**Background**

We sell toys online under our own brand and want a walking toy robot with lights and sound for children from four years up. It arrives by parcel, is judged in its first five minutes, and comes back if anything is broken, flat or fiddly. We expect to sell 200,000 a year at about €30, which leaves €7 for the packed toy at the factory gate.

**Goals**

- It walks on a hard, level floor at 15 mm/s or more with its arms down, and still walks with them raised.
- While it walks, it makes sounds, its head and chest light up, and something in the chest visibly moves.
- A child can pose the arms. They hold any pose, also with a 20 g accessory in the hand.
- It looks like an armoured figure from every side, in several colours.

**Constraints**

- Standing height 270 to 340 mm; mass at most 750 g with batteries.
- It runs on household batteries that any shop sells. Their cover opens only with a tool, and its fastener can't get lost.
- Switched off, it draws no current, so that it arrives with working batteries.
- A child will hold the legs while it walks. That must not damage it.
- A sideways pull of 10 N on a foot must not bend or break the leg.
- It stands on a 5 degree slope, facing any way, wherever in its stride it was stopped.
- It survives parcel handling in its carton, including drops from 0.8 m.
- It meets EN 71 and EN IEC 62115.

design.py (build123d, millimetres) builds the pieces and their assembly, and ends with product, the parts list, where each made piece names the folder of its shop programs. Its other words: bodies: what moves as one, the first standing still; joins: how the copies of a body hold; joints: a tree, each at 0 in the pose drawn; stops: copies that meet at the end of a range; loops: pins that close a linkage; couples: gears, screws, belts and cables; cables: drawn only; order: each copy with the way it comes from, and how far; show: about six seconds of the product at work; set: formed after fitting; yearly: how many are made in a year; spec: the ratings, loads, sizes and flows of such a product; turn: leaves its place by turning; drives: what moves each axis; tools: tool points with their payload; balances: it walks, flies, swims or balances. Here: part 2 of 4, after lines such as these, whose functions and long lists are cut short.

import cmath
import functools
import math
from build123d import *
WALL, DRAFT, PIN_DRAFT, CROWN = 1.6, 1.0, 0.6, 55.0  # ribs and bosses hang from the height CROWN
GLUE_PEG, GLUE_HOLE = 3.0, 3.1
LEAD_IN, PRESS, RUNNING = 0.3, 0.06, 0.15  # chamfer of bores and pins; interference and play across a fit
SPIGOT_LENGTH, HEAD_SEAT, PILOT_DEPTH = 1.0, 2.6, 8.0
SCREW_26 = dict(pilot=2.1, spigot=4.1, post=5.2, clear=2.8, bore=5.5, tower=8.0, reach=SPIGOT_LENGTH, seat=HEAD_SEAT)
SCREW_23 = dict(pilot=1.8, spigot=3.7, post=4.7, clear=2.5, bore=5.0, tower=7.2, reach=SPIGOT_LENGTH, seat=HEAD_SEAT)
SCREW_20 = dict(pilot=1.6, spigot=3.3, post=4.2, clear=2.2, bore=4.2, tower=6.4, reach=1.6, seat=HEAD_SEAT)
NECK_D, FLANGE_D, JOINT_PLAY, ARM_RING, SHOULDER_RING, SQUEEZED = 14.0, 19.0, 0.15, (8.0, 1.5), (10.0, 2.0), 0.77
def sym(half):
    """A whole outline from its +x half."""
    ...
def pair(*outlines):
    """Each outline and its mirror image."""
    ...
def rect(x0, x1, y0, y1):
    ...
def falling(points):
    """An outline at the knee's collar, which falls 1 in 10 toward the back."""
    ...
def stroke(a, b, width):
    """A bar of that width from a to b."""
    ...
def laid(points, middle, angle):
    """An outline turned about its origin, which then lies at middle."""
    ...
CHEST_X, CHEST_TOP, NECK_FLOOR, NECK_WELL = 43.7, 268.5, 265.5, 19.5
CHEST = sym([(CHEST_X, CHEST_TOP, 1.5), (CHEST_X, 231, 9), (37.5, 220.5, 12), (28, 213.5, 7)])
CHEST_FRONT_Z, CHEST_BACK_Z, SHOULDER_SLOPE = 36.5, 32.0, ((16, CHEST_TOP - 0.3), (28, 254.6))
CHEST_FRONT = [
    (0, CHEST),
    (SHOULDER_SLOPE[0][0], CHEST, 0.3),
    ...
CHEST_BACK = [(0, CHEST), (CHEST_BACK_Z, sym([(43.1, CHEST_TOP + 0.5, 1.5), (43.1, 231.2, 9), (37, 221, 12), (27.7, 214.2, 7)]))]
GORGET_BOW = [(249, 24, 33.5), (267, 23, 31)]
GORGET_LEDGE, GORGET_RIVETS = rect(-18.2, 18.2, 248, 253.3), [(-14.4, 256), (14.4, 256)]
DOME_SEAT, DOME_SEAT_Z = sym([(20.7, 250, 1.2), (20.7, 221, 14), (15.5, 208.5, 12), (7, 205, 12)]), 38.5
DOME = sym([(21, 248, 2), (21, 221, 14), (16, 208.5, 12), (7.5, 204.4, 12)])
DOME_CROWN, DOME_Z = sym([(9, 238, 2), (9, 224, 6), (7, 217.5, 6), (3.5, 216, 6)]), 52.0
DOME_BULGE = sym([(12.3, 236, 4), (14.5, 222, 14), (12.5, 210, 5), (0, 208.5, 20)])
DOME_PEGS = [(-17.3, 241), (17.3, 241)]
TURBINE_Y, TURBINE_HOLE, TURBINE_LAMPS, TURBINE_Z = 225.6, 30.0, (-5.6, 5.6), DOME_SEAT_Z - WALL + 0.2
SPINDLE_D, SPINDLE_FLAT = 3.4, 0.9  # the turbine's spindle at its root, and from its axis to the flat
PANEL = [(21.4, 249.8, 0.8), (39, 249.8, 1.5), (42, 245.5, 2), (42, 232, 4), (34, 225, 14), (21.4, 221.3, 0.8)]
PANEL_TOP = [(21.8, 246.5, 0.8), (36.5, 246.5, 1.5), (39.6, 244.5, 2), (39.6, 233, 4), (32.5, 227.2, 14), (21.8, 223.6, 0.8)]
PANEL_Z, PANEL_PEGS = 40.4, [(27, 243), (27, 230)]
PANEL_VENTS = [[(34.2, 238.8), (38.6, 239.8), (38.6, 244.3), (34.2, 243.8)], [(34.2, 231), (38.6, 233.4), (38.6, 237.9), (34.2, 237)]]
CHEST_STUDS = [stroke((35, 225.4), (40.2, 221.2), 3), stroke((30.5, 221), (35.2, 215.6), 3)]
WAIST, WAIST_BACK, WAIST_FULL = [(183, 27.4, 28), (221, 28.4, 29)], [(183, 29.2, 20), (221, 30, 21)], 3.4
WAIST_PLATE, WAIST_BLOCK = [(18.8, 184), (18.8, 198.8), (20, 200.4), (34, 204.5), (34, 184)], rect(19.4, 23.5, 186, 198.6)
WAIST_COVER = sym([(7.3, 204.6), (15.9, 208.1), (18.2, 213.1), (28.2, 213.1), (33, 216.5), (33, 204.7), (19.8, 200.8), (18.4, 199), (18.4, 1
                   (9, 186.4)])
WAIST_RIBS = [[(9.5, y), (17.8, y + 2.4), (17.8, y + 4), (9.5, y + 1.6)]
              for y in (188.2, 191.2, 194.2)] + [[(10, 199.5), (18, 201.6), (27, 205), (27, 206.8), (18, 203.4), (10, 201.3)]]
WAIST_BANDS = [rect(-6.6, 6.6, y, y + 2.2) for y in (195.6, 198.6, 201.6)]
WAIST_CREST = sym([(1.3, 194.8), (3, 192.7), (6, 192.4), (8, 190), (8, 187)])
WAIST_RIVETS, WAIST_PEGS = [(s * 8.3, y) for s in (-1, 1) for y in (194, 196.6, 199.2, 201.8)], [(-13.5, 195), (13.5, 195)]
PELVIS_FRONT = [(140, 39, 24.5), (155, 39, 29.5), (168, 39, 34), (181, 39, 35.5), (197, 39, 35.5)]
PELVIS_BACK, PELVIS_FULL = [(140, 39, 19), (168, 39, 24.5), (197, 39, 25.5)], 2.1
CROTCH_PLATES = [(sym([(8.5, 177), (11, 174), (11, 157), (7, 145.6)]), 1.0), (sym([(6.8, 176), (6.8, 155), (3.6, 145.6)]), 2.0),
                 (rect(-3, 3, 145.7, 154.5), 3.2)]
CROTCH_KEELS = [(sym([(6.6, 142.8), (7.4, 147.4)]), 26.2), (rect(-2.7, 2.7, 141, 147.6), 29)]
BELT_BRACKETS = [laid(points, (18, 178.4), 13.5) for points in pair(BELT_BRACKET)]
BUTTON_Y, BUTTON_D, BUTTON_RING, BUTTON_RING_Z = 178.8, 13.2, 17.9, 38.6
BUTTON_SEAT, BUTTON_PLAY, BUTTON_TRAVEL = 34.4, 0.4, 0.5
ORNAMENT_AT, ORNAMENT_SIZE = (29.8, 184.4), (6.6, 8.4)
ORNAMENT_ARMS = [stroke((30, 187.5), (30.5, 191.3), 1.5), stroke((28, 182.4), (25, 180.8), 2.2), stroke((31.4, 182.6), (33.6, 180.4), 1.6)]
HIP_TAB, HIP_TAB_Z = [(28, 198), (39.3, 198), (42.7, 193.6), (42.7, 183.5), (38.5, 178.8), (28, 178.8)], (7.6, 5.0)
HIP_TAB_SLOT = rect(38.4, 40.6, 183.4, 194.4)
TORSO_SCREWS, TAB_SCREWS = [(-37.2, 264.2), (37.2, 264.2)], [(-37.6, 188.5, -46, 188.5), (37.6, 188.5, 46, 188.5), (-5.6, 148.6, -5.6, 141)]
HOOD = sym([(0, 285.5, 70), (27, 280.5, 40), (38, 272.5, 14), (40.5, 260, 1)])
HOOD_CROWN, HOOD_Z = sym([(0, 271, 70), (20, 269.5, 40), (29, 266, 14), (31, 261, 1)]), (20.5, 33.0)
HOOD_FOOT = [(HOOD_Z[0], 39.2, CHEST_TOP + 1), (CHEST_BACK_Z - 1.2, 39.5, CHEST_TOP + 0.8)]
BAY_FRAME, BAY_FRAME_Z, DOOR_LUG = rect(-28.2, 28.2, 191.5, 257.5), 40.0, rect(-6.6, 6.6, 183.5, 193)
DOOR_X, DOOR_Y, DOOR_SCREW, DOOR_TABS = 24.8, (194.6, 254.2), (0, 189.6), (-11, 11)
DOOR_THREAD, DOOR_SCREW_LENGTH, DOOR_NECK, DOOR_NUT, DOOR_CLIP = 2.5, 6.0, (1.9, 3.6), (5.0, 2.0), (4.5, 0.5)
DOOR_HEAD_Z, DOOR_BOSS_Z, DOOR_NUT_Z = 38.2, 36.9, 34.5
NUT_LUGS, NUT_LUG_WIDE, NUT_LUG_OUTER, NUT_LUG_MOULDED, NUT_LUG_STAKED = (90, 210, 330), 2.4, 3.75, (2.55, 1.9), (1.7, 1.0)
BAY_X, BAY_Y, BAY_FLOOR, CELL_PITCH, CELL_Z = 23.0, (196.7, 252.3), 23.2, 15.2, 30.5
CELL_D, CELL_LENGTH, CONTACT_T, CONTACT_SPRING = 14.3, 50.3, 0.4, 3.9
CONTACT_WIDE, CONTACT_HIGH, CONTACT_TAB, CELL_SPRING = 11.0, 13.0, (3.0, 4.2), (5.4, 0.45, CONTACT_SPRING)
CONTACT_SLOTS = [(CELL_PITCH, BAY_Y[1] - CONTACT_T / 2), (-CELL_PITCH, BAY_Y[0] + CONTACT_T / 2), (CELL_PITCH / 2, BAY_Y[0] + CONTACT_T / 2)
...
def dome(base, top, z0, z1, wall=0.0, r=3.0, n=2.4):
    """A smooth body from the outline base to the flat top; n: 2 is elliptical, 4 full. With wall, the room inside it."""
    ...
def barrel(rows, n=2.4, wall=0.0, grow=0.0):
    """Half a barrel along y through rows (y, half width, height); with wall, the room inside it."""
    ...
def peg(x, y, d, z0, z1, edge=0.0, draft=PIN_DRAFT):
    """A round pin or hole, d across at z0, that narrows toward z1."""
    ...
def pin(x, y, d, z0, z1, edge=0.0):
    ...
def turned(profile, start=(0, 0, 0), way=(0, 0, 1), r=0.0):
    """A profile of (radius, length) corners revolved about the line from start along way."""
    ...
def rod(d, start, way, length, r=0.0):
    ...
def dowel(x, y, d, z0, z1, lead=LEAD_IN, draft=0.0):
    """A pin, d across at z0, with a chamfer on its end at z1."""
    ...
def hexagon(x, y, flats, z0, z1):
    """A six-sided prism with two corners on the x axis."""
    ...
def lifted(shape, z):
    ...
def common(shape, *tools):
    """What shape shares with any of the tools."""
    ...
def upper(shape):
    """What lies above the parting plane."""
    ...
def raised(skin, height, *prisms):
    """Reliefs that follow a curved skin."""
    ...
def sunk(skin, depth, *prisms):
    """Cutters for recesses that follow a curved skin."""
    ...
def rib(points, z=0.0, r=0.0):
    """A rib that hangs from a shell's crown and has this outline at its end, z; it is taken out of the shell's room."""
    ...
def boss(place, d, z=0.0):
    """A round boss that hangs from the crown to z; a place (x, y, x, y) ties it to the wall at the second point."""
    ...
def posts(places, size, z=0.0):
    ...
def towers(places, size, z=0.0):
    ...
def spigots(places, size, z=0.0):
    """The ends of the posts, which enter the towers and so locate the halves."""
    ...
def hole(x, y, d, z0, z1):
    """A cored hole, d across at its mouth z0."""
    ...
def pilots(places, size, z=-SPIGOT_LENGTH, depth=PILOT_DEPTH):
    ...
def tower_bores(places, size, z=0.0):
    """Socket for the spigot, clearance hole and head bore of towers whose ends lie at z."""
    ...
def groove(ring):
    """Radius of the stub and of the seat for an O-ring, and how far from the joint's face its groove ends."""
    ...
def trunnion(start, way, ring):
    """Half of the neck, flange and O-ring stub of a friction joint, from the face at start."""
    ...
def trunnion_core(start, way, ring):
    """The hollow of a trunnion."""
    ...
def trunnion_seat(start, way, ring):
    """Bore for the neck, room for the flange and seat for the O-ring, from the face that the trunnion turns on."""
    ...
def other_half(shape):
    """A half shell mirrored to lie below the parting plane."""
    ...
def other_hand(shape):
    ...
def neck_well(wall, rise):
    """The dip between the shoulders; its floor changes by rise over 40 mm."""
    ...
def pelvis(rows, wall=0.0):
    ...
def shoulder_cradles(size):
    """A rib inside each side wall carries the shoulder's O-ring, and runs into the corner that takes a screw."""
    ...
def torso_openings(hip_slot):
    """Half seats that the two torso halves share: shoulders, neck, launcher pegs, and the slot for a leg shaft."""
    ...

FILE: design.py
def make_torso_front():
    """Chest, waist and pelvis in one shell. Its posts take the gearbox and the screws from behind"""
    belt = barrel(PELVIS_FRONT, PELVIS_FULL)
    plates = pads(pair(WAIST_PLATE), -2, 40, draft=DRAFT)
    with BuildPart() as room:
        add(tiers(CHEST_FRONT, WALL).cut(neck_well(WALL, -0.6)))
        add([pad(DOME_SEAT, -1.2, DOME_SEAT_Z - WALL, inset=WALL), barrel(WAIST, WAIST_FULL, WALL), pelvis(PELVIS_FRONT, WALL)])
        add([pad([(s * (24 if x < 30 else x), y) for x, y in HIP_TAB], -1.4, HIP_TAB_Z[0] - WALL, inset=WALL) for s in (1, -1)])
        add(common(barrel(WAIST, WAIST_FULL, WALL, grow=2.4), *(pad(p, -2, 40, inset=WALL) for p in pair(WAIST_PLATE))))
        add([peg(0, BUTTON_Y, BUTTON_D + 2.4, 20, BUTTON_SEAT),
             common(barrel(GORGET_BOW, wall=WALL), pad(rect(-17, 17, 249, NECK_FLOOR - WALL - 0.4), 14, 40))[0]])
        add([*shoulder_cradles(SCREW_26["post"] + 0.6), *posts(TAB_SCREWS, SCREW_23)], mode=Mode.SUBTRACT)
        add([boss((s * x, y, s * x, y + 7) if y > TURBINE_Y else (s * x, y), SCREW_23["post"], z) for x, y, z in GEARBOX_EARS for s in (1, -1)],
            mode=Mode.SUBTRACT)
    with BuildPart() as part:
        add(tiers(CHEST_FRONT).cut(neck_well(0, -0.6)))
        add(common(barrel(GORGET_BOW), pad(rect(-18.8, 18.8, 250, NECK_FLOOR - 0.3), 14, 40)))
        add([pad(GORGET_LEDGE, 25, 37.6, 1.4, 0.8), pad(DOME_SEAT, 0, DOME_SEAT_Z, edge=0.6),
             *(peg(x, y, 4.6, 25, 35, 0.7, DRAFT) for x, y in GORGET_RIVETS)])
        add([*pads(pair(*CHEST_STUDS), 0, 31.5, 0.8, 0.5, DRAFT), barrel(WAIST, WAIST_FULL), pelvis(PELVIS_FRONT)])
        add(common(barrel(WAIST, WAIST_FULL, grow=2.4), *plates))
        for points, height in CROTCH_PLATES:
            add(raised(belt, height, pad(points, 15, 45, 0.8, draft=PIN_DRAFT)))
        add([*(pad(points, 0, high, 0.8, 0.5) for points, high in CROTCH_KEELS), peg(0, BUTTON_Y, BUTTON_RING, 27, BUTTON_RING_Z, 1, DRAFT),
             *pads(pair(HIP_TAB), 0, HIP_TAB_Z[0], 1.2, 0.8, 2)])
        add([*raised(belt, 0.5, *pads(pair(*BELT_BRACKETS), 20, 45)),
             *common(barrel(WAIST, WAIST_FULL, grow=3.4), *pads(pair(WAIST_BLOCK), 18, 40, draft=DRAFT))])
        add(pads(pair(HIP_TAB_SLOT), HIP_TAB_Z[0] - 0.5, 10, 0.6), mode=Mode.SUBTRACT)
        add(room.part, mode=Mode.SUBTRACT)
        add([*spigots(TORSO_SCREWS, SCREW_26), *spigots(TAB_SCREWS, SCREW_23)])
        add([*pilots(TORSO_SCREWS, SCREW_26, depth=15), *pilots(TAB_SCREWS, SCREW_23, depth=7.2), *torso_openings(-HIP.real),
             *(p for x, y, z in GEARBOX_EARS for p in pilots([(x, y), (-x, y)], SCREW_23, z, 7.5))], mode=Mode.SUBTRACT)
        trim = [*DOME_PEGS, *WAIST_PEGS, *((s * x, y) for x, y in (*PANEL_PEGS, ORNAMENT_AT) for s in (1, -1))]
        add([*(pin(x, y, GLUE_HOLE, 15, 45) for x, y in trim), *(pin(x, y, 1.6, 33.6, 36) for x, y in GORGET_RIVETS),
             pin(0, TURBINE_Y, TURBINE_HOLE, 30, 45), peg(0, BUTTON_Y, BUTTON_D + 0.7, 45, 28),
             *(pad(stroke((0, TURBINE_Y), (s * 11.9, TURBINE_Y + t * 11.9), 3.6), 36, 45, 1, draft=0) for s in (1, -1) for t in (1, -1))],
            mode=Mode.SUBTRACT)
    return part.part


def make_torso_back(staked=True):
    """Carries the battery bay, the hood and, inside, the board. It leaves the mould with the lugs round the door's nut upright."""
    belt, (low, high) = barrel(PELVIS_BACK, PELVIS_FULL), BAY_Y
    bay, ledge = rect(-BAY_X, BAY_X, low, high), BAY_FRAME_Z - WALL - 0.1
    screws, tabs, under_nut = TORSO_SCREWS, TAB_SCREWS, DOOR_NUT_Z - DOOR_NUT[1] - LEAD_IN
    with BuildPart() as room:
        add(pad(CHEST, -1, CHEST_BACK_Z - WALL, inset=WALL).cut(neck_well(WALL, -0.6)))
        add([pad(BAY_FRAME, -1.2, ledge - WALL, inset=WALL - 0.3, draft=PIN_DRAFT), barrel(WAIST_BACK, WAIST_FULL, WALL), pelvis(PELVIS_BACK, WALL),
             tiers(BACK_SPINE, WALL, 0)])
        add(pad(rect(-5, 5, 185.1, 194), 15, under_nut + 0.5, 1))
        add([pad(bay, 45, BAY_FLOOR - WALL, inset=-WALL - 0.1, draft=PIN_DRAFT), rib(rect(-5.4, 5.4, 184, 196), under_nut),
             *shoulder_cradles(SCREW_26["tower"]), *towers(tabs, SCREW_23),
             *posts([(x, y, x, y - 5.4) for x, y in BOARD_SCREWS], SCREW_23, BOARD_Z + BOARD_T),
             *pads(pair(rect(16, 20, 234, 235.4)), 22, BOARD_Z + BOARD_T)], mode=Mode.SUBTRACT)
    with BuildPart() as hood:
        add([dome(HOOD, HOOD_CROWN, *HOOD_Z),
             *(tiers([(z, rect(26 * s, x * s, CHEST_TOP - 0.8, y)) for z, x, y in HOOD_FOOT], r=0, edge=0) for s in (1, -1))])
        add(dome(HOOD, HOOD_CROWN, *HOOD_Z, WALL), mode=Mode.SUBTRACT)
        add(pad(rect(-50, 50, 250, 264), 0, 40, draft=0), mode=Mode.SUBTRACT)
    with BuildPart() as part:
        add(tiers(CHEST_BACK).cut(neck_well(0, 0.6)))
        add([hood.part, pad(BAY_FRAME, 0, BAY_FRAME_Z, 1.5, 0.8, draft=PIN_DRAFT), pad(DOOR_LUG, 20, BAY_FRAME_Z - 0.05, 2.5, 0.8),
             barrel(WAIST_BACK, WAIST_FULL), pelvis(PELVIS_BACK), tiers(BACK_SPINE, r=0, edge=0)])
        add([*(pad(points, 0, z - 6, 0.8, 0.5) for points, z in CROTCH_KEELS), *pads(pair(HIP_TAB), 0, HIP_TAB_Z[1], 1.2, 0.8, 2),
             *pads(pair(*CHEST_STUDS), 0, 26, 0.8, 0.5, DRAFT)])
        for s in (1, -1):
            (x, y), tank, axis = (s * BACK_KNOB[0], BACK_KNOB[1]), s * BACK_TANK_X, CHEST_BACK_Z - 1.6
            add([turned([(0, 30, 0), (4.8, 30, 0), (4.5, 35.6, 3), (0, 36.4, 0)], (x, y, 0)), turned(BACK_TANK, (tank, BACK_TANK_Y, axis), (0, -1, 0)),
                 *(rod(2.6, (s * 21, y, CHEST_BACK_Z), (s, 0, 0), 12, 1) for y in (263.2, 266.6)),
                 rod(2, (s * 29.6, 229, CHEST_BACK_Z), (0, -1, 0), 10.5, 0.8),
                 *(rod(1.8, (s * 29.9, y, CHEST_BACK_Z), (s, 0, 0), 5.5, 0.7) for y in (229.6, 224.2))])
            add([*(pad(rect(tank + u - 0.4, tank + u + 0.4, BACK_TANK_Y - 7.7, BACK_TANK_Y - 3.4), axis + floor, 40, draft=0) for u, floor in TANK_FLUTES),
                 pin(tank, TANK_DIMPLE_Y, 2, axis + 2.9, 40), *pads([rect(x + u, x + u + 1, y - 5, y + 5) for u in (-2, 1)], 34.4, 38)], mode=Mode.SUBTRACT)
        ring = pin(*ORNAMENT_AT, 6.4, 8, 30).fuse(*pads(ORNAMENT_ARMS[:2], 8, 30))
        add([*raised(belt, 0.7, ring, other_hand(ring), *pads(pair(*BACK_BARS), 8, 30)), *pads(pair(BACK_RIB_PAD), CHEST_BACK_Z - 1, CHEST_BACK_Z + 0.5, 0.5)])
        add([*sunk(belt, -0.1, *(pin(s * ORNAMENT_AT[0], ORNAMENT_AT[1], 3.6, 8, 30) for s in (1, -1))), pad(VENT_WELL, 27.1, 29, 0.4, draft=0)],
            mode=Mode.SUBTRACT)
        add(pads(BACK_VENTS, 27, 28.3, 0.6))
        add([*(pad(p, 27.3, 29, 0.6, inset=1.5, draft=0) for p in BACK_VENTS), *pads(pair(stroke((4, 159.8), (6.3, 155.4), 1.6)), 27, 29, 0.7)],
            mode=Mode.SUBTRACT)
        add(room.part, mode=Mode.SUBTRACT)
        # Battery bay: three troughs, slots for the contact plates, the door's ledge and the pockets of its tabs
        add([pad(bay, 45, BAY_FLOOR, inset=-taper(45 - BAY_FLOOR, PIN_DRAFT), draft=PIN_DRAFT),
             pad(door_outline(), ledge, 45, 1.5, inset=-0.2, draft=0),
             *(pad(rect(x - 4.4, x + 4.4, high + 1.6, 255.8), 33, ledge + 0.1, draft=PIN_DRAFT) for x in DOOR_TABS),
             *(pad(rect(x - 4.3, x + 4.3, high - 1, 254.3), 45, ledge - 1.7, draft=PIN_DRAFT, inset=-0.1) for x in DOOR_TABS)], mode=Mode.SUBTRACT)
        add([*(pad(rect(x - 0.9, x + 0.9, low + 8, high - 8), BAY_FLOOR - 0.5, BAY_FLOOR + 3.6, draft=3) for x in (-CELL_PITCH / 2, CELL_PITCH / 2)),
             *(pad(rect(x - 1, x + 1, y - 0.5, y + 0.5), BAY_FLOOR - 0.5, BAY_FLOOR + 2.6, draft=0) for x in (-CELL_PITCH, 0, CELL_PITCH)
               for y in (low + 1, high - 1))])
        add([*tower_bores(screws, SCREW_26), *tower_bores(tabs, SCREW_23), *torso_openings(STRUT_TOP.real),
             *pilots(BOARD_SCREWS, SCREW_23, BOARD_Z + BOARD_T, 8),
             pin(*DOOR_SCREW, 8, DOOR_BOSS_Z, 45), pin(*DOOR_SCREW, DOOR_CLIP[0] + 0.9, DOOR_BOSS_Z - DOOR_CLIP[1] - 0.3, 45),
             pin(*DOOR_SCREW, DOOR_THREAD + 0.7, 30, 45), hexagon(*DOOR_SCREW, DOOR_NUT[0] - PRESS, 30, DOOR_NUT_Z),
             pad(rect(-SWITCH_SLOT[0] / 2, SWITCH_SLOT[0] / 2, SWITCH_Y - SWITCH_SLOT[1] / 2, SWITCH_Y + SWITCH_SLOT[1] / 2), 28, 36, draft=0),
             *(pad(rect(x - CONTACT_TAB[0] / 2, x + CONTACT_TAB[0] / 2, y - CONTACT_T / 2, y + CONTACT_T / 2), 20, BAY_FLOOR + 0.01, inset=-0.08,
                   draft=0) for x, y in CONTACT_SLOTS)], mode=Mode.SUBTRACT)
        inner, proud = NUT_LUG_STAKED if staked else NUT_LUG_MOULDED
        lug = rect(inner, NUT_LUG_OUTER, -NUT_LUG_WIDE / 2, NUT_LUG_WIDE / 2)
        add(pads([laid(lug, DOOR_SCREW, angle) for angle in NUT_LUGS], DOOR_NUT_Z - DOOR_NUT[1], under_nut - proud, draft=DRAFT))
    return other_half(part.part)


def door_outline():
    return sym([(DOOR_X, DOOR_Y[1]), (DOOR_X, DOOR_Y[0]), (4.6, DOOR_Y[0]), (4.6, DOOR_SCREW[1] - 4.4, 3.5)])


def make_battery_door():
    """Hooks in under the frame with two tabs, and is shut by one captive screw."""
    under = BAY_FRAME_Z - WALL - 0.1
    with BuildPart() as part:
        add(pad(door_outline(), under, BAY_FRAME_Z, 1.5, draft=2))
        add([*pads(DOOR_GROOVES, BAY_FRAME_Z - 0.35, 42), pad(DOOR_EMBLEM, BAY_FRAME_Z - 0.3, 42, 0.4, draft=0)], mode=Mode.SUBTRACT)
        add(pads([*DOOR_WINDOWS, *DOOR_RELIEFS, *DOOR_BOW], BAY_FRAME_Z - 0.4, BAY_FRAME_Z + 0.4, 0.4))
        with BuildSketch(Plane.XY.offset(BAY_FRAME_Z)):
            with Locations(*((s * x, 239) for x in (12.4, 19) for s in (1, -1))):
                Circle(0.8)
        extrude(amount=0.5)
        add([pad(p, BAY_FRAME_Z - 0.1, 42, inset=1.1, draft=0) for p in DOOR_WINDOWS], mode=Mode.SUBTRACT)
        add([*(pad(rect(x - 4, x + 4, BAY_Y[1] - 0.6, 255.5), under + 0.02, under - 1.3, draft=0) for x in DOOR_TABS),
             dowel(*DOOR_SCREW, 7.6, under + 0.1, DOOR_BOSS_Z)])
        add([pin(*DOOR_SCREW, DOOR_THREAD + 0.2, 30, 45), pin(*DOOR_SCREW, 5.3, DOOR_HEAD_Z, 45)], mode=Mode.SUBTRACT)
    return other_half(part.part)


def make_switch_slider():
    """Its flange covers the slot from inside, and its socket takes the switch's knob."""
    inner = CHEST_BACK_Z - WALL - 0.15
    with BuildPart() as part:
        add([pad(rect(-9, 9, -2.8, 2.8), inner - 1.2, inner, draft=0), pad(rect(-3, 3, -1.5, 1.5), inner - 0.1, CHEST_BACK_Z + 1.8, draft=DRAFT)])
        add(pads([rect(x - 0.4, x + 0.4, -1.3, 1.3) for x in (-2, 0, 2)], CHEST_BACK_Z + 1.6, CHEST_BACK_Z + 2.3))
        add(pad(rect(-0.85, 0.85, -0.85, 0.85), inner - 2, inner + 1.2, draft=0), mode=Mode.SUBTRACT)
    return other_half(part.part)


def make_chest_dome():
    """Clear cover of the turbine, glued on by two pegs."""
    skin = dome(DOME, DOME_CROWN, DOME_SEAT_Z, DOME_Z, n=2.8)
    with BuildPart() as part:
        add(skin)
        add(raised(skin, 0.9, pad(DOME_BULGE, 41, 60, draft=0), *pads(pair(rect(8, 11.2, 238, 244.6)), 41, 60, 0.8), pin(0, 241, 2.8, 41, 60)))
        add(dome(DOME, DOME_CROWN, DOME_SEAT_Z, DOME_Z, WALL, n=2.8).cut(*(boss((x, y, 1.5 * x, y), 4.2, DOME_SEAT_Z - 2) for x, y in DOME_PEGS)),
            mode=Mode.SUBTRACT)
        add([pin(x, y, GLUE_PEG, DOME_SEAT_Z + 0.5, DOME_SEAT_Z - 2.8, 0.4) for x, y in DOME_PEGS])
    return part.part


def make_turbine_ring():
    """Backs the turbine and holds its two lamps."""
    under = DOME_SEAT_Z - WALL
    with BuildPart() as part:
        add(turned([(2.1, under - 1.4), (17, under - 1.4), (17, under), (14.9, under), (14.8, under + 2.6), (13.7, under + 2.6), (13.6, under),
                    (2.1, under)]))
        with BuildSketch(Plane.XY.offset(under)):
            with PolarLocations(13.5, 16):
                Rectangle(1.2, 2.2)
        extrude(amount=2.2)
        add([pin(x, 0, 3.1, 30, 45) for x in TURBINE_LAMPS], mode=Mode.SUBTRACT)
    return part.part


def make_turbine():
    """Clear red, lit by the two lamps inside it. It slides onto the flat of its spindle; its tip, under the dome, keeps it there."""
    low = TURBINE_Z
    with BuildPart() as part:
        add(turned([(8.3, low), (11.5, low), (11.4, low + 3, 1), (9.9, low + 3.2), (9.6, low + 8.4, 2.5), (0, low + 10), (0, low + 8.4),
                    (8.1, low + 7.1, 1.2)]))
        with BuildSketch(Plane.XY.offset(low)):
            with PolarLocations(11.2, 12):
                Circle(1.3)
        extrude(amount=2.2)
        add([peg(0, 0, 5.6, low + 9, low), peg(0, 0, 2.4, low + 9, DOME_Z - WALL - 0.4, 0.8, 3)])
        add(peg(0, 0, SPINDLE_D - 0.1, low - 1, low + 6.5).cut(spindle_flat(low - 2, 0.1)), mode=Mode.SUBTRACT)
    return part.part


def spindle_flat(start, play=0.0):
    """What is taken off the turbine's spindle from start on."""
    return pad(rect(SPINDLE_FLAT + play, 4, -3, 3), start + 10, start, inset=-taper(10, PIN_DRAFT), draft=PIN_DRAFT)


@functools.cache
def make_left_chest_panel():
    with BuildPart() as part:
        add(dome(PANEL, PANEL_TOP, CHEST_FRONT_Z, PANEL_Z, n=2.2))
        add(pad([(23, 246), (32.6, 246), (32.6, 227.6), (23, 224.2)], CHEST_FRONT_Z - 1, PANEL_Z - WALL, 1), mode=Mode.SUBTRACT)
        add([pad(vent, PANEL_Z + 1, PANEL_Z - 2.4, 0.3, inset=-0.2, draft=6) for vent in PANEL_VENTS], mode=Mode.SUBTRACT)
        add([peg(x, y, GLUE_PEG + 0.1, PANEL_Z - 1, CHEST_FRONT_Z - 2.5, 0.4) for x, y in PANEL_PEGS])
    return part.part


def make_right_chest_panel():
    return other_hand(make_left_chest_panel())


def make_waist():
    """Ribbed cover, glued over the torso front."""
    skin, ribs = barrel(WAIST, WAIST_FULL, grow=1.4), barrel(WAIST, WAIST_FULL, grow=2.2)
    with BuildPart() as part:
        add(common(skin, pad(WAIST_COVER, -1, 40, draft=PIN_DRAFT)))
        add(common(ribs, *pads([*pair(*WAIST_RIBS), *WAIST_BANDS], 5, 40)))
        add([*raised(skin, 1.6, pad(WAIST_CREST, 20, 40, 0.8, draft=0)), *raised(skin, 1.1, *(pin(x, y, 2, 20, 40) for x, y in WAIST_RIVETS))])
        add([barrel(WAIST, WAIST_FULL, 1, grow=1.1), pin(0, BUTTON_Y, BUTTON_RING + 0.4, 10, 45)], mode=Mode.SUBTRACT)
        add([pin(x, y, GLUE_PEG, 28.5, 23.8, 0.4) for x, y in WAIST_PEGS])
    return part.part


def make_belt_disc():
    """The start button; it floats between the shell and the switch, so that the sum of their tolerances never presses it."""
    face, flange = BUTTON_RING_Z + 1.4, BUTTON_SEAT - BUTTON_PLAY
    with BuildPart() as part:
        add(turned([(0, face), (BUTTON_D / 2 - 0.1, face, 0.8), (BUTTON_D / 2, flange), (7.45, flange), (7.45, flange - 1.1), (5.2, flange - 1.1),
                    (5.1, face - WALL), (1.6, face - WALL), (1.5, BUTTON_STEM), (0, BUTTON_STEM)]))
        with BuildSketch(Plane.XY.offset(face)):
            Circle(5.2)
            with PolarLocations(7, 3, start_angle=30):
                Circle(5.7, mode=Mode.SUBTRACT)
            with PolarLocations(4, 3, start_angle=30):
                Rectangle(2.4, 0.9)
        extrude(amount=0.45)
    return part.part


@functools.cache
def make_left_belt_ornament():
    belt, (x, y) = barrel(PELVIS_FRONT, PELVIS_FULL), ORNAMENT_AT
    oval = lambda inset: pad(rect(x - ORNAMENT_SIZE[0] / 2, x + ORNAMENT_SIZE[0] / 2, y - ORNAMENT_SIZE[1] / 2, y + ORNAMENT_SIZE[1] / 2), 10, 40,
                             3.3, inset=inset, draft=0)
    with BuildPart() as part:
        add(raised(belt, 2.6, oval(0).fuse(*pads(ORNAMENT_ARMS, 10, 40, 0.5))))
        add([lifted(belt, 0.2), *sunk(belt, -1.7, oval(1.3))], mode=Mode.SUBTRACT)
        add(raised(belt, 0.8, pin(x, y, GLUE_PEG, 19.5, 40)))
    return part.part


def make_right_belt_ornament():
    return other_hand(make_left_belt_ornament())


@functools.cache
def make_left_launcher():
    """Upright, on the shoulder's top; its front is formed by a slide."""
    (front, back), (slope_top, slope_foot) = LAUNCHER_LENGTH, SHOULDER_SLOPE
    plan, rib = rect(-LAUNCHER_HALF, LAUNCHER_HALF, front, back), rect(-3.7, 3.7, -25, -12)
    shoulder = [(30, 0.1), (-slope_top[0], 0.1), (-slope_foot[0] - 0.3, slope_foot[1] - CHEST_TOP + 0.1), (-40, -20), (30, -20)]
    with BuildPart() as part:
        add(pad(plan, LAUNCHER_LOW, LAUNCHER_HIGH, 1, 0.7, draft=0.6))
        add([pad(rib, LAUNCHER_HIGH - 1, LAUNCHER_HIGH + 5, 2.5, 1.2, draft=3), peg(0, rib[0][1], 5, LAUNCHER_HIGH - 0.5, LAUNCHER_HIGH + 3.6, 2, 3)])
        add(pad(rect(-9, 9, -35, front + 1.2), LAUNCHER_LOW - 1, -6.4, draft=0), mode=Mode.SUBTRACT)
        add([rod(4.2, (0, front + 2, -9.6), (0, -1, 0), 2.8, 1), rod(3.6, (-5.5, -14, 2), (-1, 0, 0), 3.4, 1),
             pad(rect(-3.6, 3.6, back - 1, 3.4), 0, 2.2, 1, 0.5)])
        add([pad(rect(-LAUNCHER_HALF, LAUNCHER_HALF, front + 1, back), LAUNCHER_LOW - 1, LAUNCHER_HIGH - WALL, inset=WALL, draft=0.6),
             pad(rib, LAUNCHER_HIGH - 2, LAUNCHER_HIGH + 5 - WALL, 2.5, inset=WALL + 0.2, draft=3),
             Plane.YZ * pad(shoulder, -12, 12, draft=0), rod(6.1, (0, front - 1, MISSILE_Z), (0, 1, 0), 5)], mode=Mode.SUBTRACT)
        add(pin(0, 0, 4, 1, -2.6, 0.4))
    return part.part


def make_right_launcher():
    return other_hand(make_left_launcher())


def make_launcher_tip():
    with BuildPart() as part:
        add(turned([(1.8, -4), (3, -4), (3, 0), (4.7, 0), (4.6, 1.6, 0.5), (3.7, 1.7), (3.5, 5.2, 1), (0, 5.4), (0, 3.8), (1.7, 3.8)]))
    return part.part

# ---------------------------------------------------------------- head


def neck_post(wall=0.0):
    """Half of the square post that the torso's top wall grips."""
    low, high = NECK_FLOOR - WALL - 0.2, NECK_FLOOR + 0.2
    if wall:
        return pad(rect(-NECK_GROOVE + wall, NECK_GROOVE - wall, low - 4, HEAD_BOTTOM + 4), -1, NECK_DEPTH - wall)
    return pad(sym([(NECK_POST, HEAD_BOTTOM + 1), (NECK_POST, high), (NECK_GROOVE, high), (NECK_GROOVE, low), (NECK_POST, low),
                    (NECK_POST, low - 1.8)]), 0, NECK_DEPTH, draft=0.6)


def ears(high):
    return [dome(EARS, sym([(13, 294, 2), (14.5, 291.5, 2), (14.5, 282, 2), (13, 280, 2)]), 0, high, n=3),
            upper(turned([(0, -20.8, 0), (5.5, -20.3), (5.5, 20.3), (0, 20.8, 0)], (0, EAR_Y, 0), (1, 0, 0), 0.6))]


def fitting_hole():
    low, high, half = FITTING_TAB
    return pad(rect(14, 23, low - 0.1, high + 0.1), -1, half + 0.05)


def prow(lift=0.0):
    """The face's wedge shape, from chin to brow."""
    return lifted(Plane.XZ * pad(PROW, -300, -265, 1.5, draft=0), lift)


def make_helmet_front():
    """Has the recesses for face and visor, and a socket for the lamp."""
    crest = dome(CREST, CREST_FRONT, 0, 26.8, n=2.2)
    with BuildPart() as room:
        add([tiers(HELMET_FRONT, WALL), neck_post(WALL)])
        add(dome(CREST, CREST_FRONT, 0, 26.8, WALL, n=2.2))
        add([*posts([HEAD_SCREW], SCREW_23), peg(0, VISOR_LAMP_Y, 5.6, 30, VISOR_LAMP_Z)], mode=Mode.SUBTRACT)
    with BuildPart() as part:
        add([tiers(HELMET_FRONT, edge=0.6), crest, *ears(12), neck_post(), tiers(BROW, r=0.6, edge=0), tiers(JAW, r=1, edge=0.4)])
        add(pads(pair(CHEEK), 12, 22.6, 0.8, 0.5, 2))
        add(pads(pair(*(rect(11.8, 14.2, y, y + 1.5) for y in (278.6 + 2.3 * k for k in range(6)))), 22, 23.3))
        add([tiers(HEAD_BADGE, r=0.4, edge=0), pad(CHIN, 26.6, 27.7, 0.4, draft=0)])
        add([*(pad(points, 35, FACE_Z, draft=PIN_DRAFT, inset=-0.28) for points in (FACE, VISOR)), pad(rect(-1, 1, 296.4, 299.2), 27.2, 32, 1, draft=0),
             *sunk(crest, 0.6, *(pin(s * CREST_DIMPLE[0], CREST_DIMPLE[1], 1.4, 12, 30) for s in (1, -1)))], mode=Mode.SUBTRACT)
        add(room.part, mode=Mode.SUBTRACT)
        add(spigots([HEAD_SCREW], SCREW_23))
        add([*pilots([HEAD_SCREW], SCREW_23), fitting_hole(), pin(0, VISOR_LAMP_Y, 3.1, 10, 22), pin(0, 281.5, GLUE_HOLE, 15, 22)],
            mode=Mode.SUBTRACT)
    return part.part


def make_helmet_back():
    """The speaker is glued on four ribs behind the slots."""
    skull, crest = dome(HELMET, HELMET_BACK, 0, HELMET_BACK_Z, n=2.8), dome(CREST, CREST_BACK, 0, 16)
    with BuildPart() as room:
        add([dome(HELMET, HELMET_BACK, 0, HELMET_BACK_Z, WALL, n=2.8), dome(CREST, CREST_BACK, 0, 16, WALL), neck_post(WALL)])
        add([*towers([HEAD_SCREW], SCREW_23),
             *(rib(p, SPEAKER_Z) for p in pair(*(rect(SPEAKER_D / 2 - 2.4, 22, y - 1.5, y + 1.5) for y in (SPEAKER_Y - 3.4, SPEAKER_Y + 3.4))))],
            mode=Mode.SUBTRACT)
    with BuildPart() as part:
        add([skull, crest, *ears(10), neck_post()])
        add(raised(crest, 2.6, *pads(pair(CREST_LOBE), 4, 25, 0.6)))
        add(raised(skull, 0.6, pad(rect(-0.6, 0.6, 283, 295), 12, 25, draft=0)))
        add(room.part, mode=Mode.SUBTRACT)
        add([*tower_bores([HEAD_SCREW], SCREW_23), fitting_hole(), *pads(SPEAKER_SLOTS, 12, 25, 0.5)], mode=Mode.SUBTRACT)
    return other_half(part.part)


def make_face():
    with BuildPart() as part:
        add(common(prow(), pad(FACE, FACE_Z, 30, draft=DRAFT)))
        add(sunk(prow(), 0.4, *(pad(sym([(4, y), (11, y + 4.6), (11, y + 4.2), (4.1, y - 0.4)]), 21, 30, draft=0) for y in (285.3, 284))),
            mode=Mode.SUBTRACT)
        add(common(prow(-WALL), pad(sym([(6.4, 284.6), (4.8, 279.2)]), FACE_Z - 1, 30)), mode=Mode.SUBTRACT)
        add(peg(0, 281.5, GLUE_PEG + 0.15, 26, FACE_Z - 2.4, 0.4))
    return part.part


def make_visor():
    with BuildPart() as part:
        add(common(prow(-0.9), pad(VISOR, FACE_Z, 30, draft=DRAFT)))
        add(hole(0, VISOR_LAMP_Y, 2.6, FACE_Z, FACE_Z + 3.5), mode=Mode.SUBTRACT)  # takes the lamp's tip
    return part.part


def make_head_fitting():
    """Its flanged tab is trapped between the helmet halves"""
    (x, y), (low, high, half) = FITTING_AT, FITTING_TAB
    stalk = [(13.6, low - 1.3), (15, low - 1.3), (15, low), (24.8, low), (24.8, 292.4), (21.6, 292.4), (21.6, high), (15, high), (15, high + 1.3),
             (13.6, high + 1.3)]
    with BuildPart() as part:
        add(turned([(0, -2.2), (3.7, -2.2, 0.6), (3.85, 0), (3.7, 3.4, 0.6), (2.8, 3.5), (2.7, 2.8), (1.8, 2.8), (1.7, 4.2, 1.2), (0, 4.6)],
                   (x, y, 0)))
        add([pad(stalk, 0, s * half, 0.4, draft=2) for s in (1, -1)])
        add(peg(23.1, (low + high) / 2, 4.2, 0, half + 1, 0.8))
    return part.part


def make_neck_collar():
    """Trapped between head and torso."""
    (low, _), (high, _) = COLLAR
    chin = lambda wall: pad(rect(-9.9, 9.9, -30, -NECK_DEPTH + 0.4), high - 3.2 - wall, high + 1, draft=0, inset=-wall)
    with BuildPart() as part:
        add(tiers(COLLAR, edge=0.6))
        add(tiers([(low, sym([(6, -19.8), (6, -14)])), (high - 3.4, sym([(4.6, -17.6), (4.6, -14.4)]))], r=0.6, edge=0))
        add([peg(s * COLLAR_STUD[0], *COLLAR_STUD[1:], low + 0.5, high - 0.6, 1) for s in (1, -1)])
        add([chin(0), tiers(COLLAR, WALL).cut(chin(1.2)), pad(COLLAR_NOTCH, high, low + 3, 0.6)], mode=Mode.SUBTRACT)
        add(pad(rect(-NECK_POST, NECK_POST, -NECK_DEPTH, NECK_DEPTH), high - 5, high + 1, inset=-0.3), mode=Mode.SUBTRACT)
    return part.part


# ---------------------------------------------------------------- arms


def up_the_arm(distance):
    return Vector(*SLEEVE_END, 0) + Vector(ARM_UP) * distance


def shoulder_half(pod, wall=0.0):
    """Pod, inner block, wing and sleeve of one half of the shoulder armour, or the room in them."""
    r = SLEEVE_D / 2 - wall
    sleeve = turned([(0, 7.8), (r, 8.4), (r, 13.6), (0, 14.2)] if wall else [(0, -0.45), (r, 0.15), (r, 15), (0, 15)], up_the_arm(0), ARM_UP)
    axis = ((CHEST_X - SHOULDER_X, 0, 0), (-1, 0, 0), SHOULDER_RING)
    joint = [sleeve, trunnion_core(*axis), pad(rect(0, 12, -16.4, 0), -1.3, 11.8),
             pad(rect(-12, 7.2, -17.9, 0), -1.2, 17.2)] if wall else [upper(sleeve), trunnion(*axis), pad(WING_FIN, 0, 2, 0.8, draft=5)]
    block = tiers(SHOULDER_BLOCK, wall, 1.2, 0.8)
    if wall:  # the wall that carries the trunnion is thicker
        block = block.cut(rib(rect(-20, -13.7, -30, 30)))
    return [tiers(pod, wall, edge=0.8), block, tiers(WING_LEVELS, wall, edge=0.8), *joint]


@functools.cache
def make_left_shoulder_front():
    with BuildPart() as room:
        for hollow in shoulder_half(POD_FRONT, WALL):
            add(hollow)
        add([pad(rect(-20, 20, -30, 50), PORT_FLOOR - WALL, 40, draft=0), *posts(SHOULDER_SCREWS, SCREW_23)], mode=Mode.SUBTRACT)
    with BuildPart() as part:
        add(shoulder_half(POD_FRONT))
        add([peg(x, y, d, 9, 15.6, 0.5, 3) for x, y, d in WING_STUDS])
        add([pad(PORT_TRAY, 30, PORT_FLOOR, inset=-0.2), *(pin(x, y, d - 2.2, 14.6, 17) for x, y, d in WING_STUDS)], mode=Mode.SUBTRACT)
        add(room.part, mode=Mode.SUBTRACT)
        add(spigots(SHOULDER_SCREWS, SCREW_23))
        add([*pilots(SHOULDER_SCREWS, SCREW_23, depth=16), trunnion_seat(up_the_arm(0), ARM_UP, ARM_RING)], mode=Mode.SUBTRACT)
    return part.part


@functools.cache
def make_left_shoulder_back():
    with BuildPart() as room:
        for hollow in [*shoulder_half(POD_BACK, WALL), pad(POD_PLATE, 15, POD_PLATE_Z - WALL - 0.4, inset=WALL)]:
            add(hollow)
        add(towers([(*SHOULDER_SCREWS[0], 0, 42), SHOULDER_SCREWS[1]], SCREW_23, 0), mode=Mode.SUBTRACT)
    with BuildPart() as part:
        add([*shoulder_half(POD_BACK), pad(POD_PLATE, 20, POD_PLATE_Z, edge=0.7, inset=-0.3, draft=4), pad(WING_PLATE, 13, 14.3, 0.8, 0.3, 5)])
        add(pads(POD_BARS, POD_PLATE_Z - 0.7, 30, 0.3), mode=Mode.SUBTRACT)
        add(room.part, mode=Mode.SUBTRACT)
        add([*tower_bores(SHOULDER_SCREWS, SCREW_23), trunnion_seat(up_the_arm(0), ARM_UP, ARM_RING)], mode=Mode.SUBTRACT)
    return other_half(part.part)


def make_right_shoulder_front():
    return other_hand(make_left_shoulder_front())


def make_right_shoulder_back():
    return other_hand(make_left_shoulder_back())


def make_port_insert():
    """Twin ports, glued into the shoulder's tray."""
    rim, floor = POD_FRONT[-1][0] - 0.2, PORT_FLOOR + 1.2
    with BuildPart() as part:
        add(pad(PORT_TRAY, rim, PORT_FLOOR))
        add(tiers([(floor, sym([(2.6, 28.5, 0.5), (5.9, 14.5, 45), (5.9, 2, 45), (2.4, -9.5, 0.5)])), (rim + 0.2, PORT_TRAY, 0.7)], edge=0),
            mode=Mode.SUBTRACT)
        for y, d in PORTS:
            add(turned([(0, floor - 0.5), (d / 2, floor - 0.5), (d / 2 - 0.15, rim + 1.2, 1.5), (d / 2 - 2.4, rim + 2.2, 0.5), (d / 2 - 3, rim + 1.0),
                        (d / 2 - 3.8, rim + 1.0), (d / 2 - 4, rim + 1.6), (0, rim + 1.6)], (0, y, 0)))
        add([hole(0, y, d - 3.6, PORT_FLOOR, rim - 0.4) for y, d in PORTS], mode=Mode.SUBTRACT)
    return part.part


@functools.cache
def upper_arm_half(way):
    """The arm's tube with the swivel's trunnion on top and the elbow's barrel and discs below. Their slots slant up (1) or down (-1)."""
    (low, high), (inner, outer), barrel_r, disc = ARM_D, DISC_X, BARREL_D / 2, DISC_D / 2
    top, side = UPPER_ARM - 0.25, KNUCKLE_HALF + 0.2
    swivel, slot = ((0, UPPER_ARM, 0), (0, 1, 0), ARM_RING), laid(rect(-0.6, 0.6, -2, DISC_SLOT[0]), (0, 0), -way * DISC_SLOT[1])
    with BuildPart() as part:
        add([upper(turned([(0, barrel_r + 0.1), (low / 2, barrel_r + 0.5), (high / 2, top - 0.2), (0, top + 0.1)], way=(0, 1, 0))),
             trunnion(*swivel)])
        for s in (1, -1):
            add([upper(turned([(0, side), (barrel_r, side + 0.1), (barrel_r, inner - 2.5), (disc, inner), (disc, outer - 0.3, 1), (0, outer + 0.1)],
                              way=(s, 0, 0))),
                 pad(rect(*sorted((s * (side + 0.3), s * 10.2)), 1, barrel_r + 1.5), 0, 5.6)])
        room = turned([(0, barrel_r + 1.9), (low / 2 - WALL, barrel_r + 2.3), (high / 2 - WALL, top - WALL - 0.4), (0, top - WALL)], way=(0, 1, 0))
        add([room.cut(*(boss((x, y, 2 * x, y), 3.2) for x, y in WELD_PINS)), trunnion_core(*swivel)], mode=Mode.SUBTRACT)
        for s in (1, -1):
            stub, ring = ARM_RING[0] / 2 + JOINT_PLAY, groove(ARM_RING)[1]
            add([turned([(0, side - 1), (stub, side - 1), (stub, side + 1.4), (ring, side + 1.5), (ring, side + 3.6), (stub, side + 3.7),
                         (stub, inner - 0.5), (disc - 2.2, inner + 1), (disc - 2.2, outer - 1.9), (0, outer - 1.7)], way=(s, 0, 0)),
                 Plane.YZ * pad(slot, s * (outer - 0.6), s * (outer + 1), 0.5, draft=0), rod(1.4, (s * (outer - 0.6), 0, DISC_DIMPLE), (s, 0, 0), 2)],
                mode=Mode.SUBTRACT)
    return part.part


def disc_slides():
    """The room of the two slides that form the slots and dimples of the elbow's discs."""
    face = DISC_X[1] - 0.65
    return [pad(rect(*sorted((s * face, s * 60)), -6.5, 6.5), -6.5, 6.5, draft=0) for s in (1, -1)]


def upper_arm_moulding():
    """The front half as it leaves the mould, with the ridges of its energy director"""
    wide, high = WELD_RIDGE
    with BuildPart() as part:
        add(upper_arm_half(-1))
        add([dowel(x, y, 1.5, 0.5, -1.6) for x, y in WELD_PINS])
        add([tiers([(0, stroke(*line, wide)), (-high, stroke(*line, 0.06))], r=0, edge=0) for line in pair(*WELD_LINES)])
    return part.part


def make_upper_arm_front():
    """As welded: its energy director has melted into the back half's groove"""
    wide, deep = WELD_GROOVE
    with BuildPart() as part:
        add(upper_arm_half(-1))
        add([dowel(x, y, 1.5, 0.5, -1.6) for x, y in WELD_PINS])
        add(pads([stroke(*line, wide) for line in pair(*WELD_LINES)], 0, -deep))
    return part.part


def make_upper_arm_back():
    wide, deep = WELD_GROOVE
    with BuildPart() as part:
        add(upper_arm_half(1))
        add([*(pin(x, y, 1.6, -1, 2) for x, y in WELD_PINS), *pads([stroke(*line, wide) for line in pair(*WELD_LINES)], -1, deep)], mode=Mode.SUBTRACT)
    return other_half(part.part)


def make_elbow_knuckle():
    """Turns in the upper arm on two stubs; its tongue is screwed between the forearm halves. A slide cores the stubs."""
    stub, (x, y), (half, thick) = ARM_RING[0] / 2, FOREARM_SCREWS[0], TONGUE
    tongue = [(-half + 0.6, -3), (half - 0.6, -3), (half + 0.3, -12), (x + 5.6, y + 2), (x + 4, y - 5.6), (x - 5.6, y - 5.6)]
    with BuildPart() as part:
        add(turned([(0, -10), (stub - 0.5, -10), (stub, -9.5), (stub, -KNUCKLE_HALF), (BARREL_D / 2, -KNUCKLE_HALF + 0.1),
                    (BARREL_D / 2, KNUCKLE_HALF - 0.1), (stub, KNUCKLE_HALF), (stub, 9.5), (stub - 0.5, 10), (0, 10)],
                   way=(1, 0, 0)).moved(Rot(0, 0, SPLAY)))
        add([pad(tongue, 0, s * thick, 1, draft=2) for s in (1, -1)])
        add([knuckle_core(), pin(x, y, SCREW_23["post"] + 0.3, -3, 3)], mode=Mode.SUBTRACT)
    return part.part


def knuckle_core():
    return turned([(0, -11), (1.6, -11), (2.2, 34), (0, 34)], way=(1, 0, 0))


def forearm_openings():
    """Room for the elbow's barrel, the notches that grip tongue and wrist, and the window of the ribbed panel."""
    (inner, outer), (low, high, deep) = DISC_X, ARM_PANEL
    barrel_r, disc = BARREL_D / 2 + 0.4, DISC_D / 2 + 0.4
    elbow = turned([(0, -outer - 3), (disc, -outer - 3), (disc, -inner + 0.2), (barrel_r, -inner + 2.7), (barrel_r, inner - 2.7), (disc, inner - 0.2),
                    (disc, outer + 0.4), (0, outer + 0.6)], way=(1, 0, 0))
    return [elbow.moved(Rot(0, 0, SPLAY)), pad([(-TONGUE[0] + 0.5, -5), (TONGUE[0] - 0.2, -5), (TONGUE[0] + 0.4, -12), (-TONGUE[0] + 1.4, -12)], -1,
                                               TONGUE[1] + 0.05, draft=0),
            pad(rect(FIST_X - WRIST_HALF[0] - 0.15, FIST_X + WRIST_HALF[0] + 0.15, WRIST_Y - 2, WRIST_Y + 3.5), -1, WRIST_HALF[1] + 0.1),
            Plane.YZ * pad([(low - taper(deep + 1), -1), (high + taper(deep + 1), -1), (high, deep, ARM_PANEL_R), (low, deep, ARM_PANEL_R)], 23.75, 30,
                           inset=-0.1, draft=0)]


def forearm_shell(bosses, lumps=()):
    """What the two forearm halves share: body with its wrist steps, inner bulge and guard."""
    guard = tiers(GUARD_LEVELS, edge=0)
    with BuildPart() as room:
        add([dome(FOREARM_ROOM, FOREARM_ROOM_CROWN, 0, FOREARM_Z, WALL, n=3.2), tiers(GUARD_LEVELS[:2], WALL),
             pad(rect(11, 21, -48.4, -8.4), -1.1, 6.2), pad(rect(12, 20, -43, -8.6), -1.05, FOREARM_Z - WALL - 0.9),
             pad(rect(17.8, 21.4, -33, -4), 2, 14.2, 1)])
        add(lifted(dome(BULGE, BULGE_CROWN, 0, BULGE_Z, WALL, n=3), -0.2))
        add([*bosses, rib(rect(10, 20.4, -9.8, 15)), rib(rect(-20, -8, -12.4, 0)),
             *(rib(rect(22.4, GUARD_X - WALL - 1.5, y, y + 1.4)) for y in (-6, -25))], mode=Mode.SUBTRACT)
    with BuildPart() as part:
        add([dome(FOREARM, FOREARM_CROWN, 0, FOREARM_Z, n=3.2), dome(BULGE, BULGE_CROWN, 0, BULGE_Z, n=3)])
        add([guard, pad(GUARD_TAB, 0, 8, 1.2, 0.8, 2), pad(WRIST_STRAP, FOREARM_Z - 0.6, FOREARM_Z + 0.5, 0.6, draft=0), *lumps])
        add(pads([rect(24, 26.1, y, y + 1.6) for y in (-52, -55.4)], 0, 5, 0.4, draft=4))
        add([*sunk(guard, 0.7, *pads(GUARD_DENTS, 12, 20, 0.4)), pad(BULGE_DENT, BULGE_Z - 0.6, 20, 1.3, draft=0)], mode=Mode.SUBTRACT)
        add(room.part, mode=Mode.SUBTRACT)
        add([pad(rect(19, 23.6, -55.8, -43), -1, 6.4, 0.5, draft=2), *forearm_openings()], mode=Mode.SUBTRACT)
    return part.part


@functools.cache
def make_left_forearm_front():
    clamp = TONGUE[1]
    with BuildPart() as part:
        add(forearm_shell([boss((0, 0), ARM_D[1] + 2.6, BARREL_D / 2 - WALL), boss(FOREARM_SCREWS[0], 6.2, clamp),
                           *posts(FOREARM_SCREWS[1:], SCREW_23)]))
        add(peg(0, 0, ARM_D[1] + 0.2, CROWN / 2, BARREL_D / 2 - 0.13, draft=3), mode=Mode.SUBTRACT)  # clears the upper arm when the elbow is bent
        add([*spigots(FOREARM_SCREWS[1:], SCREW_23), peg(*FOREARM_SCREWS[0], SCREW_23["post"] + 0.05, clamp + 0.5, 0.1 - clamp),
             *spigots(FOREARM_SCREWS[:1], SCREW_23, -clamp)])
        add([*pilots(FOREARM_SCREWS[:1], SCREW_23, -clamp - SPIGOT_LENGTH, 13), *pilots(FOREARM_SCREWS[1:], SCREW_23)], mode=Mode.SUBTRACT)
    return part.part


@functools.cache
def make_left_forearm_back():
    clamp = TONGUE[1]
    with BuildPart() as part:
        add(forearm_shell([*towers(FOREARM_SCREWS[:1], SCREW_23, clamp), *towers(FOREARM_SCREWS[1:], SCREW_23)],
                          [pad(ELBOW_CAP, 0, FOREARM_Z + 0.3, 1, 0.6)]))
        add(pad(rect(-3.4, 2.4, 0, 6), BARREL_D / 2 + 0.5, 9.6, 0.4, draft=0).moved(Rot(0, 0, SPLAY)))  # the elbow's stop
        add([*tower_bores(FOREARM_SCREWS[:1], SCREW_23, clamp), *tower_bores(FOREARM_SCREWS[1:], SCREW_23),
             *pads(ELBOW_POCKETS, 0, FOREARM_Z - WALL + 0.3, 1, draft=DRAFT)], mode=Mode.SUBTRACT)
    return other_half(part.part)


def make_right_forearm_front():
    return other_hand(make_left_forearm_front())


def make_right_forearm_back():
    return other_hand(make_left_forearm_back())


def make_forearm_panel():
    """Lies in the guard's window; x across the arm, z outward from the guard's inner face."""
    low, high, deep = ARM_PANEL
    with BuildPart() as part:
        add([pad(rect(-deep + 0.5, deep - 0.5, low - 1.2, high + 1.2), -1, 0, 1, draft=0),
             pad(rect(-deep, deep, low, high), -0.5, 2.4, ARM_PANEL_R, 0.5, draft=2)])
        add([rod(2.2, (-8, y, 2.4), (1, 0, 0), 16, 1) for y in ARM_PANEL_RIBS])
        add([pad(rect(-deep, deep, low, high), -2, 0.8, ARM_PANEL_R, inset=1.5, draft=0), pad(rect(-0.2, 0.2, low - 1, high + 1), 2.15, 4, draft=0)],
            mode=Mode.SUBTRACT)
    return part.part


def socket(inset=0.0, front=-18.0, back=16.0):
    """The fist's oblong socket along x, which narrows toward the back. Two of its sides have the grip's draft."""
    z, y = (size / 2 for size in SOCKET)
    section = [(SOCKET_Y + s * (y - taper(k * z)), s * k * z) for s in (1, -1) for k in (-1, 0, 1)]
    return Plane.YZ * pad(section, front, back, draft=PIN_DRAFT, inset=inset + (front + 18) * taper(1, PIN_DRAFT) - 0.2)


def wrist_cores():
    """Pins that hollow the wrist and the heel of the hand; the forearm hides their mouths."""
    thick, wide = WRIST_HALF
    return [Plane.XZ * pad(points, -WRIST_Y - 30, -WRIST_Y + 7.5, 0.9, draft=PIN_DRAFT)
            for points in (rect(1.6 - wide, wide - 1.6, 1.6 - thick, thick - 1.6), *pair(rect(7.9, 10.5, -5.8, 5.8)))]


def cushion(points, x0, x1, edge):
    """An outline in y and z, drawn out along x and rounded at both ends."""
    return Plane.YZ * eased(pad(points, x0, x1, edge=edge, draft=0), x0, edge)


@functools.cache
def make_left_fist():
    """x toward the little finger, z toward the back of the hand. Slides form both ends, the socket and the wrist's hollow."""
    half, (thick, wide) = FINGER_WIDE / 2 + 0.25, WRIST_HALF
    with BuildPart() as part:
        add(cushion(HAND, -FIST_END - 0.1, FIST_END + 0.1, 2))
        add([cushion(FINGER, x - half, x + half, 2.2) for x in FINGERS])
        add([cushion(THUMB, -FIST_END - 3.4, -FIST_END + 3.6, 2.4),
             tiers([(7.5, rect(-10.2, 10.2, -68.4, -53)), (14, rect(-9.4, 9.4, -68, -65))], r=0, edge=0.5)])
        add([pad(rect(-wide, wide, WRIST_Y - 2, WRIST_Y + 3), 0, s * thick)
             for s in (1, -1)] + [pad(rect(-wide - 1.6, wide + 1.6, WRIST_Y + 2.3, WRIST_Y + 4), 0, s * (thick - 0.05)) for s in (1, -1)])
        add([pad(rect(-18, end, y - 0.3, y + 0.3), floor, -16, draft=0) for end, creases in ((18, [FINGER_CREASE]), (-8, THUMB_CREASES)) for y, floor in creases],
            mode=Mode.SUBTRACT)
        add([socket(), *wrist_cores(), pad(rect(PALM_SLOT[0], 16, PALM_SLOT[1], -60.8), -16, -3, inset=-0.2)], mode=Mode.SUBTRACT)
    return part.part


def make_right_fist():
    return other_half(make_left_fist())


def blaster_half(bosses):
    """One half of the blaster; both have the same outside."""
    grip = lambda inset, z: common(socket(inset, -20.4 - 2 * inset), pad(rect(-30, GRIP_END - inset, -90, -40), z, 7))[0].moved(GRIP_HOLD)
    x, y, d = BLASTER_DISC
    with BuildPart() as room:
        add([pad(BLASTER, -1, BLASTER_Z - WALL, inset=WALL), *(pad(points, -1, high - WALL, inset=WALL) for points, high in BLASTER_PODS[3:]),
             grip(WALL, -1)])
        add(bosses, mode=Mode.SUBTRACT)
    with BuildPart() as part:
        add([pad(BLASTER, 0, BLASTER_Z, 0.8, 0.5, draft=2),
             *(pad([(*p, 1)[:3] for p in points], 0, high, edge=min(high - 2, 0.8), draft=8) for points, high in BLASTER_PODS)])
        add(grip(0.05, 0))
        add([pad(BLASTER_PLATE, BLASTER_Z - 0.5, BLASTER_Z + 0.7, 0.4, draft=5),
             turned([(0, 6), (d / 2, 6), (d / 2 - 0.4, 8.4, 3), (3.4, 9), (3.2, 8.2), (2.2, 8.2), (2, 9), (0, 9)], (x, y, 0))])
        add([*(turned([(0, 0), (1.3, 0.2), (1.4, 3.4, 2), (0, 6)], (5.8, v, BLASTER_Z - 0.3), (0, -1, 0)) for v in (-23.4, -32.6, -42, -51)),
             *pads([rect(-14.6, -11, v, v + 1.3) for v in (-9.6 - 2.3 * k for k in range(7))], 0, 4.6, 0.4, draft=3)])
        add([*pads([rect(-9.4, -5.6, 29.5, 46), rect(-6.2, -4.4, -32.6, -18), rect(-6.4, -4.6, -56.6, -43)], BLASTER_Z - 0.6, 10, 0.8),
             *pads([rect(-2.2, 2.8, -8.6, 5.2), *(rect(4.4, 6.4, v, v + 2.6) for v in (-1.8, -5.2, -8.6))], BLASTER_Z + 0.1, 10, 0.3),
             *(pin(u, v, 3, BLASTER_Z - 0.7, 10) for u, v in ((-12, 40.6), (-2.4, 40))),
             pad(stroke((x - 1.8, y + 1.8), (x + 1.8, y - 1.8), 0.8), 8.4, 10, draft=0),
             *pads([rect(9, 19, v, v + 1) for v in (-31, -35, -39.4)], 5.1, 10), pad(rect(-22, -16.2, 27.6, 28.8), 2.8, 10, draft=0)], mode=Mode.SUBTRACT)
        add([room.part, *pads(BLASTER_WINDOWS, 3, 10, 0.8), rod(8.2, (0.6, -56, 0), (0, -1, 0), 5)], mode=Mode.SUBTRACT)
    return part.part


def make_blaster_front():
    """A tongue in the grip snaps into the slot between fingers and palm"""
    (root, tip, low, high), (x, y), top = CATCH, PALM_SLOT, SOCKET[0] / 2
    slit = [(root, low), (tip, low), (tip, high), (root, high), (root, high + 0.6), (tip + 0.6, high + 0.6), (tip + 0.6, low - 0.6),
            (root, low - 0.6)]
    barb = [(top - 0.3, rect(x - 0.2, tip - 0.1, y + 0.1, high - 0.1)), (top + 0.85, rect(x + 0.5, x + 1.1, y + 0.2, high - 0.2))]
    with BuildPart() as part:
        add(blaster_half(towers([(*BLASTER_SCREWS[0], 5, 34.6), BLASTER_SCREWS[1], (*BLASTER_SCREWS[3], 20, BLASTER_SCREWS[3][1]),
                                 (*BLASTER_SCREWS[4], BLASTER_SCREWS[4][0], 9)], SCREW_20)))
        add(tiers(barb, r=0, edge=0).moved(GRIP_HOLD))
        add([pad(slit, top - 2.2, top + 1, draft=0).moved(GRIP_HOLD),
             pad(rect(root, tip + 0.3, low - 0.3, high + 0.3), 2, top - 1.05, draft=0).moved(GRIP_HOLD),
             *tower_bores(BLASTER_SCREWS, SCREW_20, -0.2)], mode=Mode.SUBTRACT)
    return part.part


def make_blaster_back():
    with BuildPart() as part:
        add(blaster_half(posts([(*BLASTER_SCREWS[0], 5, 34.6), *BLASTER_SCREWS[1:]], SCREW_20)))
        add(spigots(BLASTER_SCREWS, SCREW_20, 0.2))
        add(pilots(BLASTER_SCREWS, SCREW_20, 0.2 - SCREW_20["reach"], 4.8), mode=Mode.SUBTRACT)
    return other_half(part.part)


def make_blaster_core():
    """The red rod behind the windows, with the muzzle, the collar that traps it and a key at its end."""
    with BuildPart() as part:
        add(turned([(0, -63.8, 0), (6.3, -63.3, 2), (6.3, -60), (4, -59.8), (4, -57.9), (4.5, -57.8), (4.5, -56.6), (0, -56.5)], (0.6, 0, 0),
                   (0, 1, 0)))
        add([pad(rect(-1.6, 2.8, -57.4, -15), 0, z, 1.9, 1.2, 2)
             for z in (4.2, -4.2)] + [pad(rect(-5, 6.2, -15.4, -13.8), 0, s * (BLASTER_Z - WALL - 0.1)) for s in (1, -1)])
        add([pad(rect(-1.6, 2.8, -59.7, -57.6), s * 7, s * 1.2, 0.6) for s in (1, -1)], mode=Mode.SUBTRACT)
    return part.part


# ---------------------------------------------------------------- legs


def xy(point):
    return point.real, point.imag

def thigh_shell(lumps, rooms, bosses, knee_z):
    """What the two thigh halves share. The knee's boss stands from knee_z outward."""
    (x, y), panel = xy(KNEE), tiers(THIGH_PANEL, r=0.6, edge=0)
    with BuildPart() as room:
        add([dome(THIGH, THIGH_CROWN, 0, THIGH_Z, WALL, n=3),
             pad([(4 if u < 10 else u, v) for u, v in THIGH_BLOCK], -1, THIGH_BLOCK_Z - WALL, inset=WALL), *rooms])
        add([*bosses, rib(rect(x - 10, x + KNEE_BOSS_D / 2 - 0.3, y - 15, y + KNEE_BOSS_D / 2 - 0.3), r=5)], mode=Mode.SUBTRACT)
    with BuildPart() as part:
        add([dome(THIGH, THIGH_CROWN, 0, THIGH_Z, n=3), panel, pad(THIGH_BLOCK, 0, THIGH_BLOCK_Z, 1.5, 1.2), *lumps,
             peg(x, y, KNEE_BOSS_D, 0, KNEE_BOSS_Z, 1.5)])
        add(common(panel.moved(Pos(-0.4, 0)), Plane.YZ * pad(THIGH_PLATE, -30, -24, draft=0)))
        add([pad(rect(-28.8 + (161 - v) * 0.033, -26, v, v + 2), 0, wide, 0.4, draft=4) for v, wide in THIGH_RIBS])
        add([pad(rect(14, 17.1 - (132 - v) * 0.045, v, v + 1.4), 0, 5.4, 0.4, draft=4) for v in (127, 122.6, 118.2)])
        add([room.part, pad([(-35, 109.6), (-14.5, 109.4), *falling([(-9.5, THIGH_END), (25, THIGH_END)]), (25, 90), (-35, 90)], -1, 20, inset=-0.1,
                            draft=-PIN_DRAFT)], mode=Mode.SUBTRACT)
        if knee_z:
            add(pad(rect(x - 10, x + 7, y - 15, y + 6.6), -1, knee_z, 2), mode=Mode.SUBTRACT)
    return part.part
